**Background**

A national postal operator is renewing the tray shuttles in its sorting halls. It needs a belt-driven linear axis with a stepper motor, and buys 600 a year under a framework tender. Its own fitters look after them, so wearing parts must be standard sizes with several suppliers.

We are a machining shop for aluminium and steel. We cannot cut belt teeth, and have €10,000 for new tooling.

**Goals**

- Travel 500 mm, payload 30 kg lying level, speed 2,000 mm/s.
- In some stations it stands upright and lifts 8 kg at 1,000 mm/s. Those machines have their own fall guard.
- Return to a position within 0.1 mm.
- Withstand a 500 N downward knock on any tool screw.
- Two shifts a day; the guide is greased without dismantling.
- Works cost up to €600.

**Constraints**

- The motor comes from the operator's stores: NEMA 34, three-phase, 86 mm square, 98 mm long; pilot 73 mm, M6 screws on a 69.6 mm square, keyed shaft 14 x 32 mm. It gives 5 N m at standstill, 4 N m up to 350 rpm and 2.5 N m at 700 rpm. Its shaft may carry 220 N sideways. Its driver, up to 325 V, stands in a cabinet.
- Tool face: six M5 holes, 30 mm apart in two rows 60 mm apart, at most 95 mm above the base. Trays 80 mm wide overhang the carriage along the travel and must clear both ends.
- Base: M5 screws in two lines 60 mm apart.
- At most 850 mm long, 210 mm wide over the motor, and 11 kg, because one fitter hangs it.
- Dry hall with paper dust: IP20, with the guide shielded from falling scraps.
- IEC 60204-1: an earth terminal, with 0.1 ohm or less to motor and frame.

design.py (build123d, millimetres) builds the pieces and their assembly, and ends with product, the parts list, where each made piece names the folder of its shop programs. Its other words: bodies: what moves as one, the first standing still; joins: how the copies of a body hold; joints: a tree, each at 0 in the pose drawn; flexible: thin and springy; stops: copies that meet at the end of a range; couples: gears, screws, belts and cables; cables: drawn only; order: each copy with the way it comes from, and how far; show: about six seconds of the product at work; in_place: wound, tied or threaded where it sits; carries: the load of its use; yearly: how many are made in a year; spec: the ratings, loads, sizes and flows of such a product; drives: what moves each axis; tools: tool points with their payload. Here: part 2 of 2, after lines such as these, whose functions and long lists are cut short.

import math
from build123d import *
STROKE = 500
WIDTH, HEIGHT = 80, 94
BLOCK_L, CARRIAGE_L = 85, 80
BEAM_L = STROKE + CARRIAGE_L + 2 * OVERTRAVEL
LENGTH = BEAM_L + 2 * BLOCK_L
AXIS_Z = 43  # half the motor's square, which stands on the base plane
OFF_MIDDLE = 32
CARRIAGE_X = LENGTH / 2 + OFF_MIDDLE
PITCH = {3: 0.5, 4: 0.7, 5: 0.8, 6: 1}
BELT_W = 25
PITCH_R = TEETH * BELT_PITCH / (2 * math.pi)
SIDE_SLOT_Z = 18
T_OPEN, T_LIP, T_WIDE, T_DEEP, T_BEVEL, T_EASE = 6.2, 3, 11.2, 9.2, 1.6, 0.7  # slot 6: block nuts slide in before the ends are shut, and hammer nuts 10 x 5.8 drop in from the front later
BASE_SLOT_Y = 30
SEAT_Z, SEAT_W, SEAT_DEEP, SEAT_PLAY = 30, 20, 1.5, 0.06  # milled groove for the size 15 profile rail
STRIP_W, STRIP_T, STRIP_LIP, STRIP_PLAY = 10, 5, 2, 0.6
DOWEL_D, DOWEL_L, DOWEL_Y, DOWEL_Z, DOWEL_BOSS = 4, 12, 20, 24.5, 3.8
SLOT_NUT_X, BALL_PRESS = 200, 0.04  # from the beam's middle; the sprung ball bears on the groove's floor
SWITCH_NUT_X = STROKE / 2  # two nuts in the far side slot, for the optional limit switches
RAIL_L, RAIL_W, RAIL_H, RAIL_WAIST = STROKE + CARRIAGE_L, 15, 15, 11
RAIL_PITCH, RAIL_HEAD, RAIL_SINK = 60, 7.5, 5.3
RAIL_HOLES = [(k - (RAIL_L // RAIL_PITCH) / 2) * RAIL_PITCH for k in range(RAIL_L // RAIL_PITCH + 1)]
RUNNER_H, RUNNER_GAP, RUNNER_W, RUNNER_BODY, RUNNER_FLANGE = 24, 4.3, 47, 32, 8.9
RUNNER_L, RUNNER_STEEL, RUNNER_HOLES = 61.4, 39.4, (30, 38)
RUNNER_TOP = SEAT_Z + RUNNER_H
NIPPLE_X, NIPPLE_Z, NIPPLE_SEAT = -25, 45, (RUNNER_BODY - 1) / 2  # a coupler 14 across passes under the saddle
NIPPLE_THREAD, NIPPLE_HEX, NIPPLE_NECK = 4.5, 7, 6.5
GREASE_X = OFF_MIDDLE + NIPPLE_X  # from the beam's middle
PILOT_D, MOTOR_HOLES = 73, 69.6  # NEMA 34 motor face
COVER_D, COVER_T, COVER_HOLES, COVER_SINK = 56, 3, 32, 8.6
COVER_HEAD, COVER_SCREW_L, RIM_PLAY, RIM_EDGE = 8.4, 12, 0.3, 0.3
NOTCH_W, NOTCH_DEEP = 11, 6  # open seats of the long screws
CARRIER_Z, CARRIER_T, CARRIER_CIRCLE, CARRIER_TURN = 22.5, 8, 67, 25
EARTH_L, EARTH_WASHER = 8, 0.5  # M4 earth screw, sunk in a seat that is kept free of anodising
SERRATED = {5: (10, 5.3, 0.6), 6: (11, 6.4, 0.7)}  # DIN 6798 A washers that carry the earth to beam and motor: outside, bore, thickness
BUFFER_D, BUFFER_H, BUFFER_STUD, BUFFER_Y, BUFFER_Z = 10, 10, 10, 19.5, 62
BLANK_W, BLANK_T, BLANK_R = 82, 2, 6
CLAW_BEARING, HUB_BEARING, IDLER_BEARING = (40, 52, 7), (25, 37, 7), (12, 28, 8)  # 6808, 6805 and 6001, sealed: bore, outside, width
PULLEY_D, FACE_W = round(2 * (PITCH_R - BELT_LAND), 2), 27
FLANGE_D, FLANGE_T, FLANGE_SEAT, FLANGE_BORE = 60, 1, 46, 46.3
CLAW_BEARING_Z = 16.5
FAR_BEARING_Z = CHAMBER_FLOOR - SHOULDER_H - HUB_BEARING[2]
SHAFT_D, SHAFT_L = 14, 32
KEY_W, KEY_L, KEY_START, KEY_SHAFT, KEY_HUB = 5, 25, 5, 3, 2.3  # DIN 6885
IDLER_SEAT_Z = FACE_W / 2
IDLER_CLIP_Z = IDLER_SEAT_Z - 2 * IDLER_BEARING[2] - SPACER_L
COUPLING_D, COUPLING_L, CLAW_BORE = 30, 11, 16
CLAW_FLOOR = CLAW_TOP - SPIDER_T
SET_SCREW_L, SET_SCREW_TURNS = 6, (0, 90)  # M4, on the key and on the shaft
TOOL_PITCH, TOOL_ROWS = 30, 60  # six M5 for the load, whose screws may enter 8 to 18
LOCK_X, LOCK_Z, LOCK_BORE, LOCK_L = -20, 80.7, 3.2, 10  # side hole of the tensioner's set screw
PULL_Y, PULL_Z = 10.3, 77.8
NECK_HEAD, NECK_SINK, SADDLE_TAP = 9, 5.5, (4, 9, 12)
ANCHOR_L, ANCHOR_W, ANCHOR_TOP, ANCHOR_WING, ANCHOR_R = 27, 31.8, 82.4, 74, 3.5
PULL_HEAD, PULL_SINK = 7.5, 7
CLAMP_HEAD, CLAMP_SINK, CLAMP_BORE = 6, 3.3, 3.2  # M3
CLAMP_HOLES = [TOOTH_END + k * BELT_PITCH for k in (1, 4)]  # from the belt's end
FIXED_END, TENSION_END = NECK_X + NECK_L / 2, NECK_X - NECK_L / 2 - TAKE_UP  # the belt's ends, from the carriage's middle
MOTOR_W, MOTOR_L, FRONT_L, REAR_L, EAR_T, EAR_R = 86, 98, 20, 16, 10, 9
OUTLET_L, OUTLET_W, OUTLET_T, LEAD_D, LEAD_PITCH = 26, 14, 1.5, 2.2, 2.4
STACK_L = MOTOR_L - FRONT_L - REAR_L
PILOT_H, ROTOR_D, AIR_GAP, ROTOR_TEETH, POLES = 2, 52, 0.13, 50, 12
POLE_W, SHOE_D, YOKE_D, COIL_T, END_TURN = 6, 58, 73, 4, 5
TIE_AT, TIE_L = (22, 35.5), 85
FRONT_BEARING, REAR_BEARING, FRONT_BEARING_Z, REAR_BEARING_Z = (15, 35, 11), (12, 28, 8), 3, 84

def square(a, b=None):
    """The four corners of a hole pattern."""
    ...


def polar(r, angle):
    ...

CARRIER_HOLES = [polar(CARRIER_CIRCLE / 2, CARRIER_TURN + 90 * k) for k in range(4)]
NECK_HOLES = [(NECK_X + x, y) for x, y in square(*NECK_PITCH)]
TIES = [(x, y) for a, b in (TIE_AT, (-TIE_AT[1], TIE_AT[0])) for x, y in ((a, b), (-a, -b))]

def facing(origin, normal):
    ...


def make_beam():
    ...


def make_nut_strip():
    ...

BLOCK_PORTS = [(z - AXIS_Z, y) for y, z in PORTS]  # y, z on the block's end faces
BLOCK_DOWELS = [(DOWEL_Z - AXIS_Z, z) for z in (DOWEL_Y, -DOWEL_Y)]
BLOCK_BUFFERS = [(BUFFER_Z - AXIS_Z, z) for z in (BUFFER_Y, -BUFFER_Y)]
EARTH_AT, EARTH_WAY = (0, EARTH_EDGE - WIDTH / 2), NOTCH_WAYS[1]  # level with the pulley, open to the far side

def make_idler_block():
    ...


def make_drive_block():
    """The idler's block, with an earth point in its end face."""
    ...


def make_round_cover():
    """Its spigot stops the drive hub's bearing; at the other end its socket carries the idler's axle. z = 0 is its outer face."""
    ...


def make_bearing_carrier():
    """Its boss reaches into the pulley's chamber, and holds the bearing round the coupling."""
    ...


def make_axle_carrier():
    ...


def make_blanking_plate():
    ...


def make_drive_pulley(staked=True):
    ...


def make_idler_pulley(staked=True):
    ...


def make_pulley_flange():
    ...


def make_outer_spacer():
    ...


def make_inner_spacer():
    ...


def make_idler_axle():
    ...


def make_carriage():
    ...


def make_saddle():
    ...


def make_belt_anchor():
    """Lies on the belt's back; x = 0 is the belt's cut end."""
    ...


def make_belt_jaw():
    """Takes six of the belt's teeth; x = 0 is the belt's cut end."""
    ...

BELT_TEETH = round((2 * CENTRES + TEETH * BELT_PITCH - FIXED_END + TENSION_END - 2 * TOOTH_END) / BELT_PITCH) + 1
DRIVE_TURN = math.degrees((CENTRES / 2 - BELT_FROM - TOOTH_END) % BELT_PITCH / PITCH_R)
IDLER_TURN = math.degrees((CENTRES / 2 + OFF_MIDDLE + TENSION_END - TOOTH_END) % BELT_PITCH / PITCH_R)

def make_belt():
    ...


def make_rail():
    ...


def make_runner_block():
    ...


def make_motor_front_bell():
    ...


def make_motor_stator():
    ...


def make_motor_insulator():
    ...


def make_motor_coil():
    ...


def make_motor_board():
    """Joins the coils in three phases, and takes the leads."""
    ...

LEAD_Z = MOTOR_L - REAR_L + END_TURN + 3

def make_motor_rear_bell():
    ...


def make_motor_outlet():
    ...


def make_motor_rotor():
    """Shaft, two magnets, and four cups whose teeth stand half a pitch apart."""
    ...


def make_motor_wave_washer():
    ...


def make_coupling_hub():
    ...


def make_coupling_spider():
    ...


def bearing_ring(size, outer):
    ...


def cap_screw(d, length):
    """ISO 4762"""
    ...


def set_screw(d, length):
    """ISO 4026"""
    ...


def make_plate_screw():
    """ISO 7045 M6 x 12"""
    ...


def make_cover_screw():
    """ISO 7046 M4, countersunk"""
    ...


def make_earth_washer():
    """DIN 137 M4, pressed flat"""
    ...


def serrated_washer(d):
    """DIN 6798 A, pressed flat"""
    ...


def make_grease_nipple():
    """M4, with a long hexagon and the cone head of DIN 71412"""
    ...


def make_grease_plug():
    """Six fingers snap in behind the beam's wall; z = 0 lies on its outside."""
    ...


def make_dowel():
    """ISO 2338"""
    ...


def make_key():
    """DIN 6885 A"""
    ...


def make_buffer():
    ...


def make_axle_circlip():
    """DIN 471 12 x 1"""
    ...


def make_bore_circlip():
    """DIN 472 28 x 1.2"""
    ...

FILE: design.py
def make_slot_nut():
    """Groove 6, M5, with its sprung ball; z = 0 bears on the groove's lips."""
    half = [(2.95, 0.9), (2.95, 0), (5.3, 0), (5.3, -3.2), (3.5, -5)]
    with BuildPart() as nut:
        with BuildSketch(Plane.YZ.offset(-6)):
            Polygon(*[(-y, z) for y, z in half], *half[::-1], align=None)
        extrude(amount=17)
        with Locations((8.9, 0, 1.5 + T_LIP - T_DEEP - BALL_PRESS)):
            Sphere(1.5)
        Hole(5 / 2)
    return nut.part


# ---- Places
MIDDLE = Pos(LENGTH / 2, 0, 0)
SLIDE = Pos(CARRIAGE_X, 0, 0)
DRIVE = Pos(LENGTH - BLOCK_L / 2, 0, AXIS_Z) * Rot(90, 0, 0)
IDLER = Pos(BLOCK_L / 2, 0, AXIS_Z) * Rot(0, 0, 180) * Rot(90, 0, 0)
HUB = DRIVE * Rot(0, 0, DRIVE_TURN)
MOTOR, ROTOR = DRIVE * Pos(0, 0, WIDTH / 2), HUB * Pos(0, 0, WIDTH / 2)
COUPLING = ROTOR * Pos(0, 0, -SHAFT_L)
ENDS = (DRIVE, IDLER)
CLAMPS = (SLIDE * Pos(FIXED_END, 0, 0), SLIDE * Pos(TENSION_END, 0, 0) * Rot(0, 0, 180))
FLIP = Rot(180, 0, 0)

if __name__ == "__main__":
    round_cover, flange, anchor, jaw = make_round_cover(), make_pulley_flange(), make_belt_anchor(), make_belt_jaw()
    coil, insulator, buffer, dowel, slot_nut = make_motor_coil(), make_motor_insulator(), make_buffer(), make_dowel(), make_slot_nut()
    idler_inner, idler_outer = bearing_ring(IDLER_BEARING, False), bearing_ring(IDLER_BEARING, True)
    m3x14, m3x16, m4x16, m4x30, m5x16, m5x90, m6x20, tie = (cap_screw(*size) for size in ((3, 14), (3, 16), (4, 16), (4, 30), (5, 16), (5, 90), (6, 20), (4, TIE_L)))
    cover_screw, plate_screw, hub_screw = make_cover_screw(), make_plate_screw(), set_screw(4, SET_SCREW_L)
    block_washer, motor_washer = serrated_washer(5), serrated_washer(6)
    idler_bearings = [IDLER * Pos(0, 0, z) for z in (IDLER_SEAT_Z - IDLER_BEARING[2], IDLER_CLIP_Z)]
    spacers = IDLER * Pos(0, 0, IDLER_CLIP_Z + IDLER_BEARING[2])
    earth = DRIVE * facing((BLOCK_L / 2 - NOTCH_DEEP, *EARTH_AT), (1, 0, 0))
    assembly = Compound(children=[
        MIDDLE * make_beam(),  # Beam-1
        MIDDLE * Pos(0, 0, SEAT_Z - STRIP_LIP) * make_nut_strip(),  # Nut strip-1
        MIDDLE * Pos(0, 0, SEAT_Z) * make_rail(),  # Rail-1
        *[MIDDLE * Pos(x, 0, SEAT_Z + RAIL_H - RAIL_SINK) * m4x16 for x in RAIL_HOLES],  # Rail screw
        *[MIDDLE * Pos(x, y, T_LIP) * FLIP * slot_nut for x, y in square(2 * SLOT_NUT_X, 2 * BASE_SLOT_Y)],  # Slot nut
        *[MIDDLE * Pos(x, WIDTH / 2 - T_LIP, SIDE_SLOT_Z) * Rot(-90, 0, 0) * slot_nut for x in (SWITCH_NUT_X, -SWITCH_NUT_X)],  # Switch nut
        MIDDLE * facing((GREASE_X, WIDTH / 2, NIPPLE_Z), (0, 1, 0)) * make_grease_plug(),  # Grease plug-1
        DRIVE * make_drive_block(),  # Drive block-1
        IDLER * make_idler_block(),  # Idler block-1
        earth * make_earth_washer(),  # Earth washer-1
        earth * Pos(0, 0, EARTH_WASHER) * cap_screw(4, EARTH_L),  # Earth screw-1
        *[DRIVE * facing((BLOCK_L / 2 - NOTCH_DEEP, y, z), (1, 0, 0)) * block_washer for y, z in BLOCK_PORTS],  # Block washer
        *[end * facing((BLOCK_L / 2 - NOTCH_DEEP + washer, y, z), (1, 0, 0)) * m5x90 for end, washer in zip(ENDS, (SERRATED[5][2], 0)) for y, z in BLOCK_PORTS],  # Block screw
        *[end * facing((DOWEL_L / 2 - BLOCK_L / 2, y, z), (-1, 0, 0)) * dowel for end in ENDS for y, z in BLOCK_DOWELS],  # Dowel
        *[end * facing((-BLOCK_L / 2, y, z), (-1, 0, 0)) * buffer for end in ENDS for y, z in BLOCK_BUFFERS],  # Buffer
        *[end * Pos(0, 0, -WIDTH / 2) * round_cover for end in ENDS],  # Round cover
        *[end * Pos(x, y, (COVER_SINK - COVER_HEAD - WIDTH) / 2) * FLIP * cover_screw for end in ENDS for x, y in square(COVER_HOLES)],  # Cover screw
        DRIVE * Pos(0, 0, CARRIER_Z) * make_bearing_carrier(),  # Bearing carrier-1
        IDLER * Pos(0, 0, CARRIER_Z) * make_axle_carrier(),  # Axle carrier-1
        *[end * Pos(x, y, CARRIER_Z + CARRIER_T) * m3x14 for end in ENDS for x, y in CARRIER_HOLES],  # Carrier screw
        IDLER * Pos(0, 0, WIDTH / 2) * make_blanking_plate(),  # Blanking plate-1
        *[IDLER * Pos(x, y, WIDTH / 2 + BLANK_T) * plate_screw for x, y in square(MOTOR_HOLES)],  # Plate screw
        HUB * make_drive_pulley(),  # Drive pulley-1
        IDLER * Rot(0, 0, IDLER_TURN) * make_idler_pulley(),  # Idler pulley-1
        *[end * Pos(0, 0, z) * flange for end in ENDS for z in (FACE_W / 2, -FACE_W / 2 - FLANGE_T)],  # Pulley flange
        DRIVE * Pos(0, 0, CLAW_BEARING_Z) * bearing_ring(CLAW_BEARING, False),  # Claw bearing inner ring-1
        DRIVE * Pos(0, 0, CLAW_BEARING_Z) * bearing_ring(CLAW_BEARING, True),  # Claw bearing outer ring-1
        DRIVE * Pos(0, 0, FAR_BEARING_Z) * bearing_ring(HUB_BEARING, False),  # Hub bearing inner ring-1
        DRIVE * Pos(0, 0, FAR_BEARING_Z) * bearing_ring(HUB_BEARING, True),  # Hub bearing outer ring-1
        HUB * Pos(0, 0, CLAW_FLOOR) * make_coupling_spider(),  # Coupling spider-1
        COUPLING * make_coupling_hub(),  # Coupling hub-1
        *[COUPLING * facing((*polar(seat + SET_SCREW_L, turn), COUPLING_L / 2), (*polar(1, turn), 0)) * hub_screw for turn, seat in zip(SET_SCREW_TURNS, (SHAFT_D / 2 - KEY_SHAFT + KEY_W, SHAFT_D / 2))],  # Hub set screw
        IDLER * make_idler_axle(),  # Idler axle-1
        *[place * idler_inner for place in idler_bearings],  # Idler bearing inner ring
        *[place * idler_outer for place in idler_bearings],  # Idler bearing outer ring
        spacers * make_inner_spacer(),  # Inner spacer-1
        spacers * make_outer_spacer(),  # Outer spacer-1
        IDLER * Pos(0, 0, IDLER_CLIP_Z) * FLIP * make_axle_circlip(),  # Axle circlip-1
        IDLER * Pos(0, 0, IDLER_CLIP_Z) * FLIP * make_bore_circlip(),  # Bore circlip-1
        MIDDLE * Pos(0, 0, AXIS_Z) * Rot(90, 0, 0) * make_belt(),  # Belt-1
        SLIDE * make_carriage(),  # Carriage-1
        SLIDE * make_saddle(),  # Saddle-1
        SLIDE * Pos(0, 0, SEAT_Z) * make_runner_block(),  # Runner block-1
        SLIDE * facing((NIPPLE_X, NIPPLE_SEAT, NIPPLE_Z), (0, 1, 0)) * make_grease_nipple(),  # Grease nipple-1
        *[SLIDE * Pos(x, y, RUNNER_TOP + NECK_SINK) * FLIP * m5x16 for x, y in NECK_HOLES],  # Neck screw
        *[SLIDE * Pos(x, y, RUNNER_TOP - RUNNER_FLANGE) * FLIP * m4x16 for x, y in square(*RUNNER_HOLES)],  # Runner screw
        *[clamp * anchor for clamp in CLAMPS],  # Belt anchor
        *[clamp * jaw for clamp in CLAMPS],  # Belt jaw
        *[clamp * Pos(x, 0, ANCHOR_TOP - CLAMP_SINK) * m3x16 for clamp in CLAMPS for x in CLAMP_HOLES],  # Clamp screw
        *[clamp * facing((ANCHOR_L - PULL_SINK, y, PULL_Z), (1, 0, 0)) * m4x30 for clamp in CLAMPS for y in (PULL_Y, -PULL_Y)],  # Pull screw
        SLIDE * facing((LOCK_X, -ANCHOR_W / 2 - LOCK_L, LOCK_Z), (0, -1, 0)) * set_screw(3, LOCK_L),  # Lock screw-1
        MOTOR * make_motor_front_bell(),  # Motor front bell-1
        MOTOR * make_motor_stator(),  # Motor stator-1
        MOTOR * make_motor_rear_bell(),  # Motor rear bell-1
        *[MOTOR * Pos(0, 0, FRONT_L + STACK_L / 2) * Rot(0, 0, 360 * k / POLES) * coil for k in range(POLES)],  # Motor coil
        *[MOTOR * place * insulator for place in (Pos(0, 0, FRONT_L) * FLIP, Pos(0, 0, FRONT_L + STACK_L))],  # Motor insulator
        MOTOR * Pos(0, 0, FRONT_L + STACK_L + END_TURN + 0.5) * make_motor_board(),  # Motor board-1
        MOTOR * make_motor_outlet(),  # Motor outlet-1
        ROTOR * make_motor_rotor(),  # Motor rotor-1
        MOTOR * Pos(0, 0, FRONT_BEARING_Z) * bearing_ring(FRONT_BEARING, False),  # Motor front inner ring-1
        MOTOR * Pos(0, 0, FRONT_BEARING_Z) * bearing_ring(FRONT_BEARING, True),  # Motor front outer ring-1
        MOTOR * Pos(0, 0, REAR_BEARING_Z) * bearing_ring(REAR_BEARING, False),  # Motor rear inner ring-1
        MOTOR * Pos(0, 0, REAR_BEARING_Z) * bearing_ring(REAR_BEARING, True),  # Motor rear outer ring-1
        MOTOR * Pos(0, 0, REAR_BEARING_Z + REAR_BEARING[2]) * make_motor_wave_washer(),  # Motor wave washer-1
        *[MOTOR * Pos(x, y, 5) * FLIP * tie for x, y in TIES],  # Motor tie screw
        ROTOR * Plane((SHAFT_D / 2 - KEY_SHAFT, 0, -KEY_START - KEY_L / 2), (0, 0, 1), (1, 0, 0)).location * make_key(),  # Key-1
        *[MOTOR * Pos(x, y, EAR_T) * motor_washer for x, y in square(MOTOR_HOLES)],  # Flange washer
        *[MOTOR * Pos(x, y, EAR_T + SERRATED[6][2]) * m6x20 for x, y in square(MOTOR_HOLES)],  # Motor screw
    ])


# ---- Product
def copies(name, first, last=None):
    return [f"{name}-{k}" for k in range(first, (last or first) + 1)]


def put(names, way, travel):
    return {"put": [names] if isinstance(names, str) else names, "from": list(way), "travel": travel}


def outward(turn):
    """The way out from the drive hub's axis, so many degrees from its key."""
    x, z = polar(1, DRIVE_TURN + turn)
    return x, 0, z


def made(folder, material, finish, **more):
    return {"folder": folder, "material": material, "finish": finish, **more}


def motor_part(material, finish, grams):
    return {"bought": "NEMA 34 three-phase stepper motor, 86 x 98, keyed shaft 14, 5 N m, 3.0 A", "material": material, "finish": finish, "grams": grams}


def thread(male, d, start, end):
    return {"male": male, "d": d, "pitch": PITCH[d], "from": [0, 0, start], "to": [0, 0, end]}


def cross_thread(d, at, turn, start, end):
    """A tapped hole square to z, at the height at, from the radius start to end."""
    return {"male": False, "d": d, "pitch": PITCH[d], "from": [*polar(start, turn), at], "to": [*polar(end, turn), at]}


def serrated(d, grams):
    return {"bought": f"serrated lock washer DIN 6798 A M{d}", "material": "spring steel", "finish": "zinc steel", "grams": grams}


def wire(d, finish, points):
    """A cable through points on the motor, given from the middle of its outlet: x along the beam, y toward the block, z up."""
    at = [Vector(LENGTH - BLOCK_L / 2, -WIDTH / 2 - LEAD_Z, MOTOR_W) + Vector(p) for p in points]
    ways = [(at[min(k + 1, len(at) - 1)] - at[max(k - 1, 0)]).normalized() for k in range(len(at))]
    return {"d": d, "finish": finish, "through": [["frame", list(p), list(way)] for p, way in zip(at, ways)]}


X, Y, Z, NOT_X, NOT_Y, NOT_Z = (1, 0, 0), (0, 1, 0), (0, 0, 1), (-1, 0, 0), (0, -1, 0), (0, 0, -1)
ALLOY, BLACK, CLEAR_ANODISED = "aluminium 6061-T6", "#353334 anodised aluminium", "aluminium"
GUIDE = f"profile rail and carriage 15, flanged, {RAIL_L} long, 11.4 kN"
BEARING_6808 = {"bought": "ball bearing 6808-2RS, 40 x 52 x 7, sealed, 4.9 kN", "material": "bearing steel", "finish": "ground steel"}
SLOT_NUT = {"bought": "sliding T-slot nut, slot 6, M5, with sprung ball, steel", "material": "mild steel", "finish": "zinc steel", "grams": 6.4, "threads": [thread(False, 5, 0.9, -5)]}
MOTOR_TURNING = ["Motor rotor-1", "Motor front inner ring-1", "Motor rear inner ring-1"]
MOTOR_FIXED = ["Motor front bell-1", "Motor stator-1", "Motor rear bell-1", *copies("Motor coil", 1, POLES), *copies("Motor insulator", 1, 2), "Motor board-1", "Motor outlet-1",
               "Motor front outer ring-1", "Motor rear outer ring-1", "Motor wave washer-1", *copies("Motor tie screw", 1, 4)]
HOLDING_NM, PAYLOAD_KG, PRETENSION_N, KNOCK_N = 5, 30, 280, 500
STALL_N = round(1000 * HOLDING_NM / PITCH_R)
TRAVEL = [-STROKE / 2 - OFF_MIDDLE, STROKE / 2 - OFF_MIDDLE]

product = {
    "name": "Belt-driven linear axis, 80 mm class, 500 mm stroke",
    "yearly": 600,
    "pieces": {
        "Beam": made("beam", "aluminium 6063-T6", "#e4e3e4 anodised aluminium"),
        "Nut strip": made("nut_strip", "mild steel S235", "zinc steel"),
        "Drive block": made("drive_block", ALLOY, BLACK),
        "Idler block": made("idler_block", ALLOY, BLACK),
        "Round cover": made("round_cover", ALLOY, BLACK),
        "Bearing carrier": made("bearing_carrier", ALLOY, CLEAR_ANODISED),
        "Axle carrier": made("axle_carrier", ALLOY, CLEAR_ANODISED),
        "Blanking plate": made("blanking_plate", "aluminium 5052-H32", BLACK),
        "Drive pulley": made("drive_pulley", ALLOY, CLEAR_ANODISED, set=True),
        "Idler pulley": made("idler_pulley", ALLOY, CLEAR_ANODISED, set=True),
        "Pulley flange": made("pulley_flange", "aluminium 5052-H32", CLEAR_ANODISED),
        "Idler axle": made("idler_axle", "steel C45", "ground steel"),
        "Inner spacer": made("inner_spacer", "free-cutting steel 11SMnPb30", "blackened steel"),
        "Outer spacer": made("outer_spacer", "free-cutting steel 11SMnPb30", "blackened steel"),
        "Carriage": made("carriage", ALLOY, BLACK),
        "Saddle": made("saddle", ALLOY, BLACK),
        "Belt anchor": made("belt_anchor", ALLOY, BLACK),
        "Belt jaw": made("belt_jaw", ALLOY, BLACK),
        "Belt": {"bought": f"timing belt HTD 5M, {BELT_W} wide, open, {BELT_TEETH} teeth, polyurethane with steel cords", "material": "TPU", "finish": "#1f9a68 plastic", "grams": 155, "flexible": True},
        "Rail": {"bought": GUIDE, "material": "bearing steel", "finish": "ground steel", "grams": round(1.45 * RAIL_L)},
        "Runner block": {"bought": GUIDE, "material": "bearing steel", "finish": "ground steel", "grams": 170,
                         "threads": [{"male": False, "d": 4, "pitch": PITCH[4], "from": [NIPPLE_X, NIPPLE_SEAT, NIPPLE_Z - SEAT_Z], "to": [NIPPLE_X, NIPPLE_SEAT - NIPPLE_THREAD - 1.5, NIPPLE_Z - SEAT_Z]}]},
        "Grease nipple": {"bought": "grease nipple M4, cone head, long hexagon", "material": "steel", "finish": "zinc steel", "grams": 3.6, "threads": [thread(True, 4, 0, -NIPPLE_THREAD)]},
        "Grease plug": {"bought": "hole plug 16 mm, flat head 20, panel 0.8 to 3.2", "material": "pa66", "finish": "black plastic", "grams": 0.95},
        "Motor front bell": motor_part("die-cast aluminium", "#c9c5c3 aluminium", 215),
        "Motor stator": motor_part("laminated steel", "#2b2a2c paint", 1105),
        "Motor rear bell": motor_part("die-cast aluminium", "#c9c5c3 aluminium", 170),
        "Motor coil": motor_part("copper", "copper", 24),
        "Motor insulator": motor_part("PA6-GF30", "white plastic", 3),
        "Motor board": motor_part("FR4", "green plastic", 2),
        "Motor outlet": motor_part("PA6", "black plastic", 1),
        "Motor rotor": motor_part("laminated steel", "ground steel", 912),
        "Motor front inner ring": motor_part("bearing steel", "ground steel", 14),
        "Motor front outer ring": motor_part("bearing steel", "ground steel", 30),
        "Motor rear inner ring": motor_part("bearing steel", "ground steel", 7),
        "Motor rear outer ring": motor_part("bearing steel", "ground steel", 13),
        "Motor wave washer": motor_part("spring steel", "blackened steel", 1),
        "Motor tie screw": motor_part("steel", "zinc steel", 9),
        "Key": {"bought": "parallel key DIN6885 A 5 x 5 x 25, steel C45", "material": "steel C45", "finish": "bright steel", "grams": 4.7},
        "Coupling hub": {"bought": "hub of a backlash-free jaw coupling, size 14, 30 outside, bore 14 with keyway", "material": "aluminium 6061", "finish": "aluminium", "grams": 19,
                         "threads": [cross_thread(4, COUPLING_L / 2, turn, seat, COUPLING_D / 2) for turn, seat in zip(SET_SCREW_TURNS, (SHAFT_D / 2 + KEY_HUB, SHAFT_D / 2))]},
        "Coupling spider": {"bought": "spider of a backlash-free jaw coupling, size 14, polyurethane 98 Shore A, 12.5 N m", "material": "TPU", "finish": "red rubber", "grams": 3.5},
        "Claw bearing inner ring": {**BEARING_6808, "grams": 14},
        "Claw bearing outer ring": {**BEARING_6808, "grams": 19},
        "Hub bearing inner ring": {"bought": "BEARING 6805"},
        "Hub bearing outer ring": {"bought": "BEARING 6805"},
        "Idler bearing inner ring": {"bought": "BEARING 6001"},
        "Idler bearing outer ring": {"bought": "BEARING 6001"},
        "Axle circlip": {"bought": "shaft circlip DIN 471 12 x 1, groove 11.5 x 1.1", "material": "spring steel", "finish": "blackened spring steel", "grams": 0.5},
        "Bore circlip": {"bought": "bore circlip DIN 472 28 x 1.2, groove 29.4 x 1.3", "material": "spring steel", "finish": "blackened spring steel", "grams": 1.8},
        "Buffer": {"bought": "polyurethane stop buffer 10 x 10 M4, one stud 10 mm", "material": "TPU", "finish": "black rubber", "grams": 2.2, "threads": [thread(True, 4, 0, -BUFFER_STUD)]},
        "Slot nut": SLOT_NUT,
        "Switch nut": SLOT_NUT,
        "Dowel": {"bought": f"ISO2338 {DOWEL_D}x{DOWEL_L}"},
        "Rail screw": {"bought": "ISO4762 M4x16"},
        "Runner screw": {"bought": "ISO4762 M4x16"},
        "Clamp screw": {"bought": "ISO4762 M3x16"},
        "Pull screw": {"bought": "ISO4762 M4x30", "finish": "blackened steel"},
        "Neck screw": {"bought": "ISO4762 M5x16"},
        "Block screw": {"bought": "ISO4762 M5x90", "finish": "stainless steel"},
        "Carrier screw": {"bought": "ISO4762 M3x14"},
        "Motor screw": {"bought": "ISO4762 M6x20", "finish": "blackened steel"},
        "Plate screw": {"bought": "ISO7045 M6x12", "finish": "stainless steel"},
        "Cover screw": {"bought": "countersunk screw with cross recess ISO 7046 M4 x 12", "material": "stainless steel 304", "finish": "stainless steel", "grams": 1.3,
                        "threads": [thread(True, 4, 2 - COVER_HEAD / 2, -COVER_SCREW_L)]},
        "Block washer": serrated(5, 0.25),
        "Flange washer": serrated(6, 0.35),
        "Earth screw": {"bought": f"ISO4762 M4x{EARTH_L}", "finish": "stainless steel"},
        "Earth washer": {"bought": "DIN137 M4", "finish": "stainless steel"},
        "Hub set screw": {"bought": f"ISO4026 M4x{SET_SCREW_L}"},
        "Lock screw": {"bought": f"ISO4026 M3x{LOCK_L}"},
    },
    "bodies": {
        "frame": ["Beam-1"],
        "carriage": ["Carriage-1", "Saddle-1", "Runner block-1", "Grease nipple-1", *copies("Neck screw", 1, 4), *copies("Runner screw", 1, 4), *copies("Belt anchor", 1, 2), *copies("Belt jaw", 1, 2),
                     *copies("Clamp screw", 1, 4), *copies("Pull screw", 1, 4), "Lock screw-1"],
        "drive pulley": ["Drive pulley-1", *copies("Pulley flange", 1, 2), "Claw bearing inner ring-1", "Hub bearing inner ring-1", "Coupling spider-1", "Coupling hub-1",
                         *copies("Hub set screw", 1, 2), "Key-1", *MOTOR_TURNING],
        "idler pulley": ["Idler pulley-1", *copies("Pulley flange", 3, 4), *copies("Idler bearing outer ring", 1, 2), "Outer spacer-1", "Bore circlip-1"],
    },
    "joins": [
        *[[f"Pulley flange-{k}", "Drive pulley-1" if k < 3 else "Idler pulley-1", "stake"] for k in (1, 2, 3, 4)],
        *[[inner, "Drive pulley-1", "press"] for inner in ("Claw bearing inner ring-1", "Hub bearing inner ring-1")],
        *[["Coupling spider-1", half, "press"] for half in ("Drive pulley-1", "Coupling hub-1")],
        *[[f"Idler bearing outer ring-{k}", "Idler pulley-1", "press"] for k in (1, 2)],
        *[[f"Dowel-{k}", "Drive block-1" if k < 3 else "Idler block-1", "press"] for k in (1, 2, 3, 4)],
        ["Idler axle-1", "Axle carrier-1", "press"],
        ["Key-1", "Motor rotor-1", "press"],
        ["Axle circlip-1", "Idler axle-1", "snap"],
        ["Bore circlip-1", "Idler pulley-1", "snap"],
        ["Grease plug-1", "Beam-1", "snap"],
        *[[nut, "Beam-1", "press"] for nut in copies("Slot nut", 1, 4) + copies("Switch nut", 1, 2)],  # only its sprung ball presses, until the user's M5 screw clamps it
    ],
    "joints": [
        {"name": "travel", "type": "slide", "on": "frame", "moves": "carriage", "at": [CARRIAGE_X, 0, RUNNER_TOP], "axis": X, "range": TRAVEL},
        {"name": "motor", "type": "hinge", "on": "frame", "moves": "drive pulley", "at": list(DRIVE.position), "axis": Y},
        {"name": "idler", "type": "hinge", "on": "frame", "moves": "idler pulley", "at": list(IDLER.position), "axis": Y},
    ],
    # The stroke ends where the buffers are touched. A pair takes the motor's stall, or about 3 J: 30 kg at 0.4 m/s. From higher speeds the driver brakes, on soft limits and the optional switches.
    "stops": [{"joint": "travel", "at": TRAVEL[0], "between": ["Saddle-1", "Buffer-3"]}, {"joint": "travel", "at": TRAVEL[1], "between": ["Saddle-1", "Buffer-1"]}],
    "couples": [
        {"follows": "motor", "drive": "travel", "ratio": math.degrees(1 / PITCH_R), "between": ["Drive pulley-1", "Belt jaw-1"], "belt": "Belt-1"},
        {"follows": "idler", "drive": "motor", "ratio": 1, "between": ["Idler pulley-1", "Drive pulley-1"], "belt": "Belt-1"},
    ],
    # 30 kg are 80 times the rotor's inertia and ring at 12 Hz: they run on S-ramps rounded over 0.08 s, at 1.5 m/s2, which asks 62 N.
    # Upright, 8 kg at 2 m/s2 ask 119 N or 3.4 N m: the motor is ordered to give 4 N m up to 350 rpm (1000 mm/s) on its 325 V driver. Without current the load falls.
    "drives": [{"joint": "travel", "by": ["Motor stator-1", "Motor rotor-1"], "rated": STALL_N // 2, "peak": STALL_N, "speed": 2000, "brake": False}],
    "tools": [{"on": "Carriage-1", "at": [CARRIAGE_X, 0, HEIGHT], "payload_kg": PAYLOAD_KG}],
    "carries": [{"on": ["Carriage-1"], "newtons": 10 * PAYLOAD_KG}],
    # Supply: one rail, the three phases of the user's step-and-direction driver, up to 325 V chopped to 3.0 A; driver, fuse and stop contactor stand in the user's cabinet
    # Stop: the button makes the driver brake first; a delayed contactor then cuts its supply and shorts the three phases
    # Earth: the user's ring terminal goes under the earth screw. All threads are masked in anodising. The motor's screws stand in the block's bare threads, and their serrated washers
    # bite into the motor's bare flange; the drive block's long screws stand in the beam's bare threads, and their serrated washers bite through the block's coat
    # Motor: phases U (red), V (green) and W (yellow), 0.75 mm2 each, from the motor's board through its outlet into one black sleeve. No brake, encoder or switch is fitted.
    "cables": [
        *[wire(LEAD_D, f"{colour} plastic", [(k * LEAD_PITCH, 0, -9), (k * LEAD_PITCH, 0, 2), (k, 1 + 3 * k, 9), (2, 3 + 2 * k, 15), (5, 5 + k, 16)]) for k, colour in ((1, "red"), (0, "green"), (-1, "yellow"))],
        wire(5, "black rubber", [(5, 5, 16), (12, 3, 11), (19, -4, 5.5), (27, -8, 6.5), (29, -2, 12), (27, 8, 18), (21, 18, 16), (16, 27, 10), (16, 36, 11), (19, 40, 18), (25, 35, 22),
                                 (30, 26, 14), (33, 15, 7), (30, 6, 8), (23, 8, 12), (17, 18, 8), (10, 26, 3), (13, 34, 3)]),
    ],
    "order": [
        {"put": ["Beam-1"]},
        put(["Slot nut-1", "Slot nut-4", "Switch nut-1"], X, BEAM_L / 4),
        put(["Slot nut-2", "Slot nut-3", "Switch nut-2"], NOT_X, BEAM_L / 4),
        put("Nut strip-1", X, BEAM_L),
        put("Rail-1", Z, 50),
        put(copies("Rail screw", 1, len(RAIL_HOLES)), Z, 55),
        {"group": "slide", "steps": [
            {"put": ["Carriage-1"]},
            put("Saddle-1", NOT_Z, 20),
            put(copies("Neck screw", 1, 4), NOT_Z, 30),
            put("Runner block-1", NOT_Z, 20),
            put(copies("Runner screw", 1, 4), NOT_Z, 35),
            put("Grease nipple-1", Y, 30),
        ]},
        put("@slide", X, BEAM_L / 2 + 20),
        {"group": "drive hub", "steps": [
            {"put": ["Drive pulley-1"]},
            put("Pulley flange-1", NOT_Y, 25),
            put("Pulley flange-2", Y, 25),
            put(["Claw bearing inner ring-1", "Claw bearing outer ring-1"], NOT_Y, 15),
            put(["Hub bearing inner ring-1", "Hub bearing outer ring-1"], Y, 15),
            put("Coupling spider-1", NOT_Y, 35),
        ]},
        {"group": "motor", "steps": [
            {"put": [*MOTOR_FIXED, *MOTOR_TURNING]},
            put("Key-1", outward(0), 10),
            put("Coupling hub-1", Y, 20),
            *[put(f"Hub set screw-{k + 1}", outward(turn), 20) for k, turn in enumerate(SET_SCREW_TURNS)],
        ]},
        {"group": "drive end", "steps": [
            {"put": ["Drive block-1"]},
            put("Round cover-1", Y, 25),
            put(copies("Cover screw", 1, 4), Y, 20),
            put("@drive hub", NOT_Y, 75),
            put("Bearing carrier-1", NOT_Y, 25),
            put(copies("Carrier screw", 1, 4), NOT_Y, 30),
            put(copies("Dowel", 1, 2), NOT_X, 15),
            put(copies("Buffer", 1, 2), NOT_X, 15),
        ]},
        put("@drive end", X, 30),
        {"group": "idler wheel", "steps": [
            {"put": ["Idler pulley-1"]},
            put("Pulley flange-3", Y, 15),
            put("Pulley flange-4", NOT_Y, 15),
            put(["Idler bearing inner ring-1", "Idler bearing outer ring-1"], NOT_Y, 35),
            put("Outer spacer-1", NOT_Y, 30),
            put("Inner spacer-1", NOT_Y, 30),
            put(["Idler bearing inner ring-2", "Idler bearing outer ring-2"], NOT_Y, 20),
            put("Bore circlip-1", NOT_Y, 10),
        ]},
        {"group": "idler", "steps": [
            {"put": ["Axle carrier-1"]},
            put("Idler axle-1", NOT_Y, 15),
            put("@idler wheel", NOT_Y, 55),
            put("Axle circlip-1", NOT_Y, 30),
        ]},
        {"group": "idler end", "steps": [
            {"put": ["Idler block-1"]},
            put("Round cover-2", NOT_Y, 25),
            put(copies("Cover screw", 5, 8), NOT_Y, 20),
            put("@idler", Y, 80),
            put(copies("Carrier screw", 5, 8), Y, 30),
            put("Blanking plate-1", Y, 15),
            put(copies("Plate screw", 1, 4), Y, 20),
            put(copies("Dowel", 3, 4), X, 15),
            put(copies("Buffer", 3, 4), X, 15),
        ]},
        put("@idler end", NOT_X, 30),
        # The belt is threaded before the blocks are screwed on, so that either can be drawn off its dowels: in over one pulley, along the channel's floor, and out round the other.
        *[{"group": f"clamp {k}", "steps": [{"put": [f"Belt jaw-{k}"]}, put(f"Belt anchor-{k}", Z, 15), put(copies("Clamp screw", 2 * k - 1, 2 * k), Z, 25)]} for k in (1, 2)],
        {"put": ["@clamp 1"], "path": [[35, 0, 0], [0, 0, 25]]},
        {"put": ["@clamp 2"], "path": [[-35, 0, 0], [0, 0, 25]]},
        {"put": ["Belt-1"], "in_place": "threaded"},
        *[{"group": f"block screw {k}", "steps": [{"put": [f"Block screw-{k}"]}, put(f"Block washer-{k}", NOT_X, 95)]} for k in (1, 2, 3, 4)],  # each washer goes in on its screw
        *[put(f"@block screw {k}", X, 100) for k in (1, 2, 3, 4)],
        put(copies("Block screw", 5, 8), NOT_X, 100),
        put(copies("Pull screw", 1, 2), X, 40),
        put(copies("Pull screw", 3, 4), NOT_X, 40),
        put("Lock screw-1", NOT_Y, 30),
        put("@motor", NOT_Y, 50),
        *[{"group": f"motor screw {k}", "steps": [{"put": [f"Motor screw-{k}"]}, put(f"Flange washer-{k}", Y, 25)]} for k in (1, 2, 3, 4)],
        *[put(f"@motor screw {k}", NOT_Y, 100) for k in (1, 2, 3, 4)],
        put("Grease plug-1", Y, 15),
        put("Earth washer-1", X, 15),
        put("Earth screw-1", X, 20),
    ],
    "show": [
        {"move": {"travel": TRAVEL[1]}, "seconds": 1.2},
        {"move": {"travel": TRAVEL[0]}, "seconds": 1.8},
        {"move": {"travel": TRAVEL[0] + STROKE / 4}, "seconds": 0.8},
        {"move": {"travel": TRAVEL[1] - STROKE / 8}, "seconds": 1.2},
        {"move": {"travel": 0}, "seconds": 1},
    ],
    "spec": {"size": [LENGTH, WIDTH + MOTOR_L + 5, None], "grams": 10000, "ip": 20, "mates": [["Drive block-1", "NEMA 34"]],
             "loads": [{"on": "Carriage-1", "newtons": KNOCK_N, "way": NOT_Z, "at": [CARRIAGE_X + TOOL_PITCH, TOOL_ROWS / 2, HEIGHT]},
                       {"on": "Drive pulley-1", "newtons": 2 * PRETENSION_N + STALL_N, "way": NOT_X, "at": list(DRIVE.position)},
                       {"on": "Idler pulley-1", "newtons": 2 * PRETENSION_N + STALL_N, "way": X, "at": list(IDLER.position)}]},
}
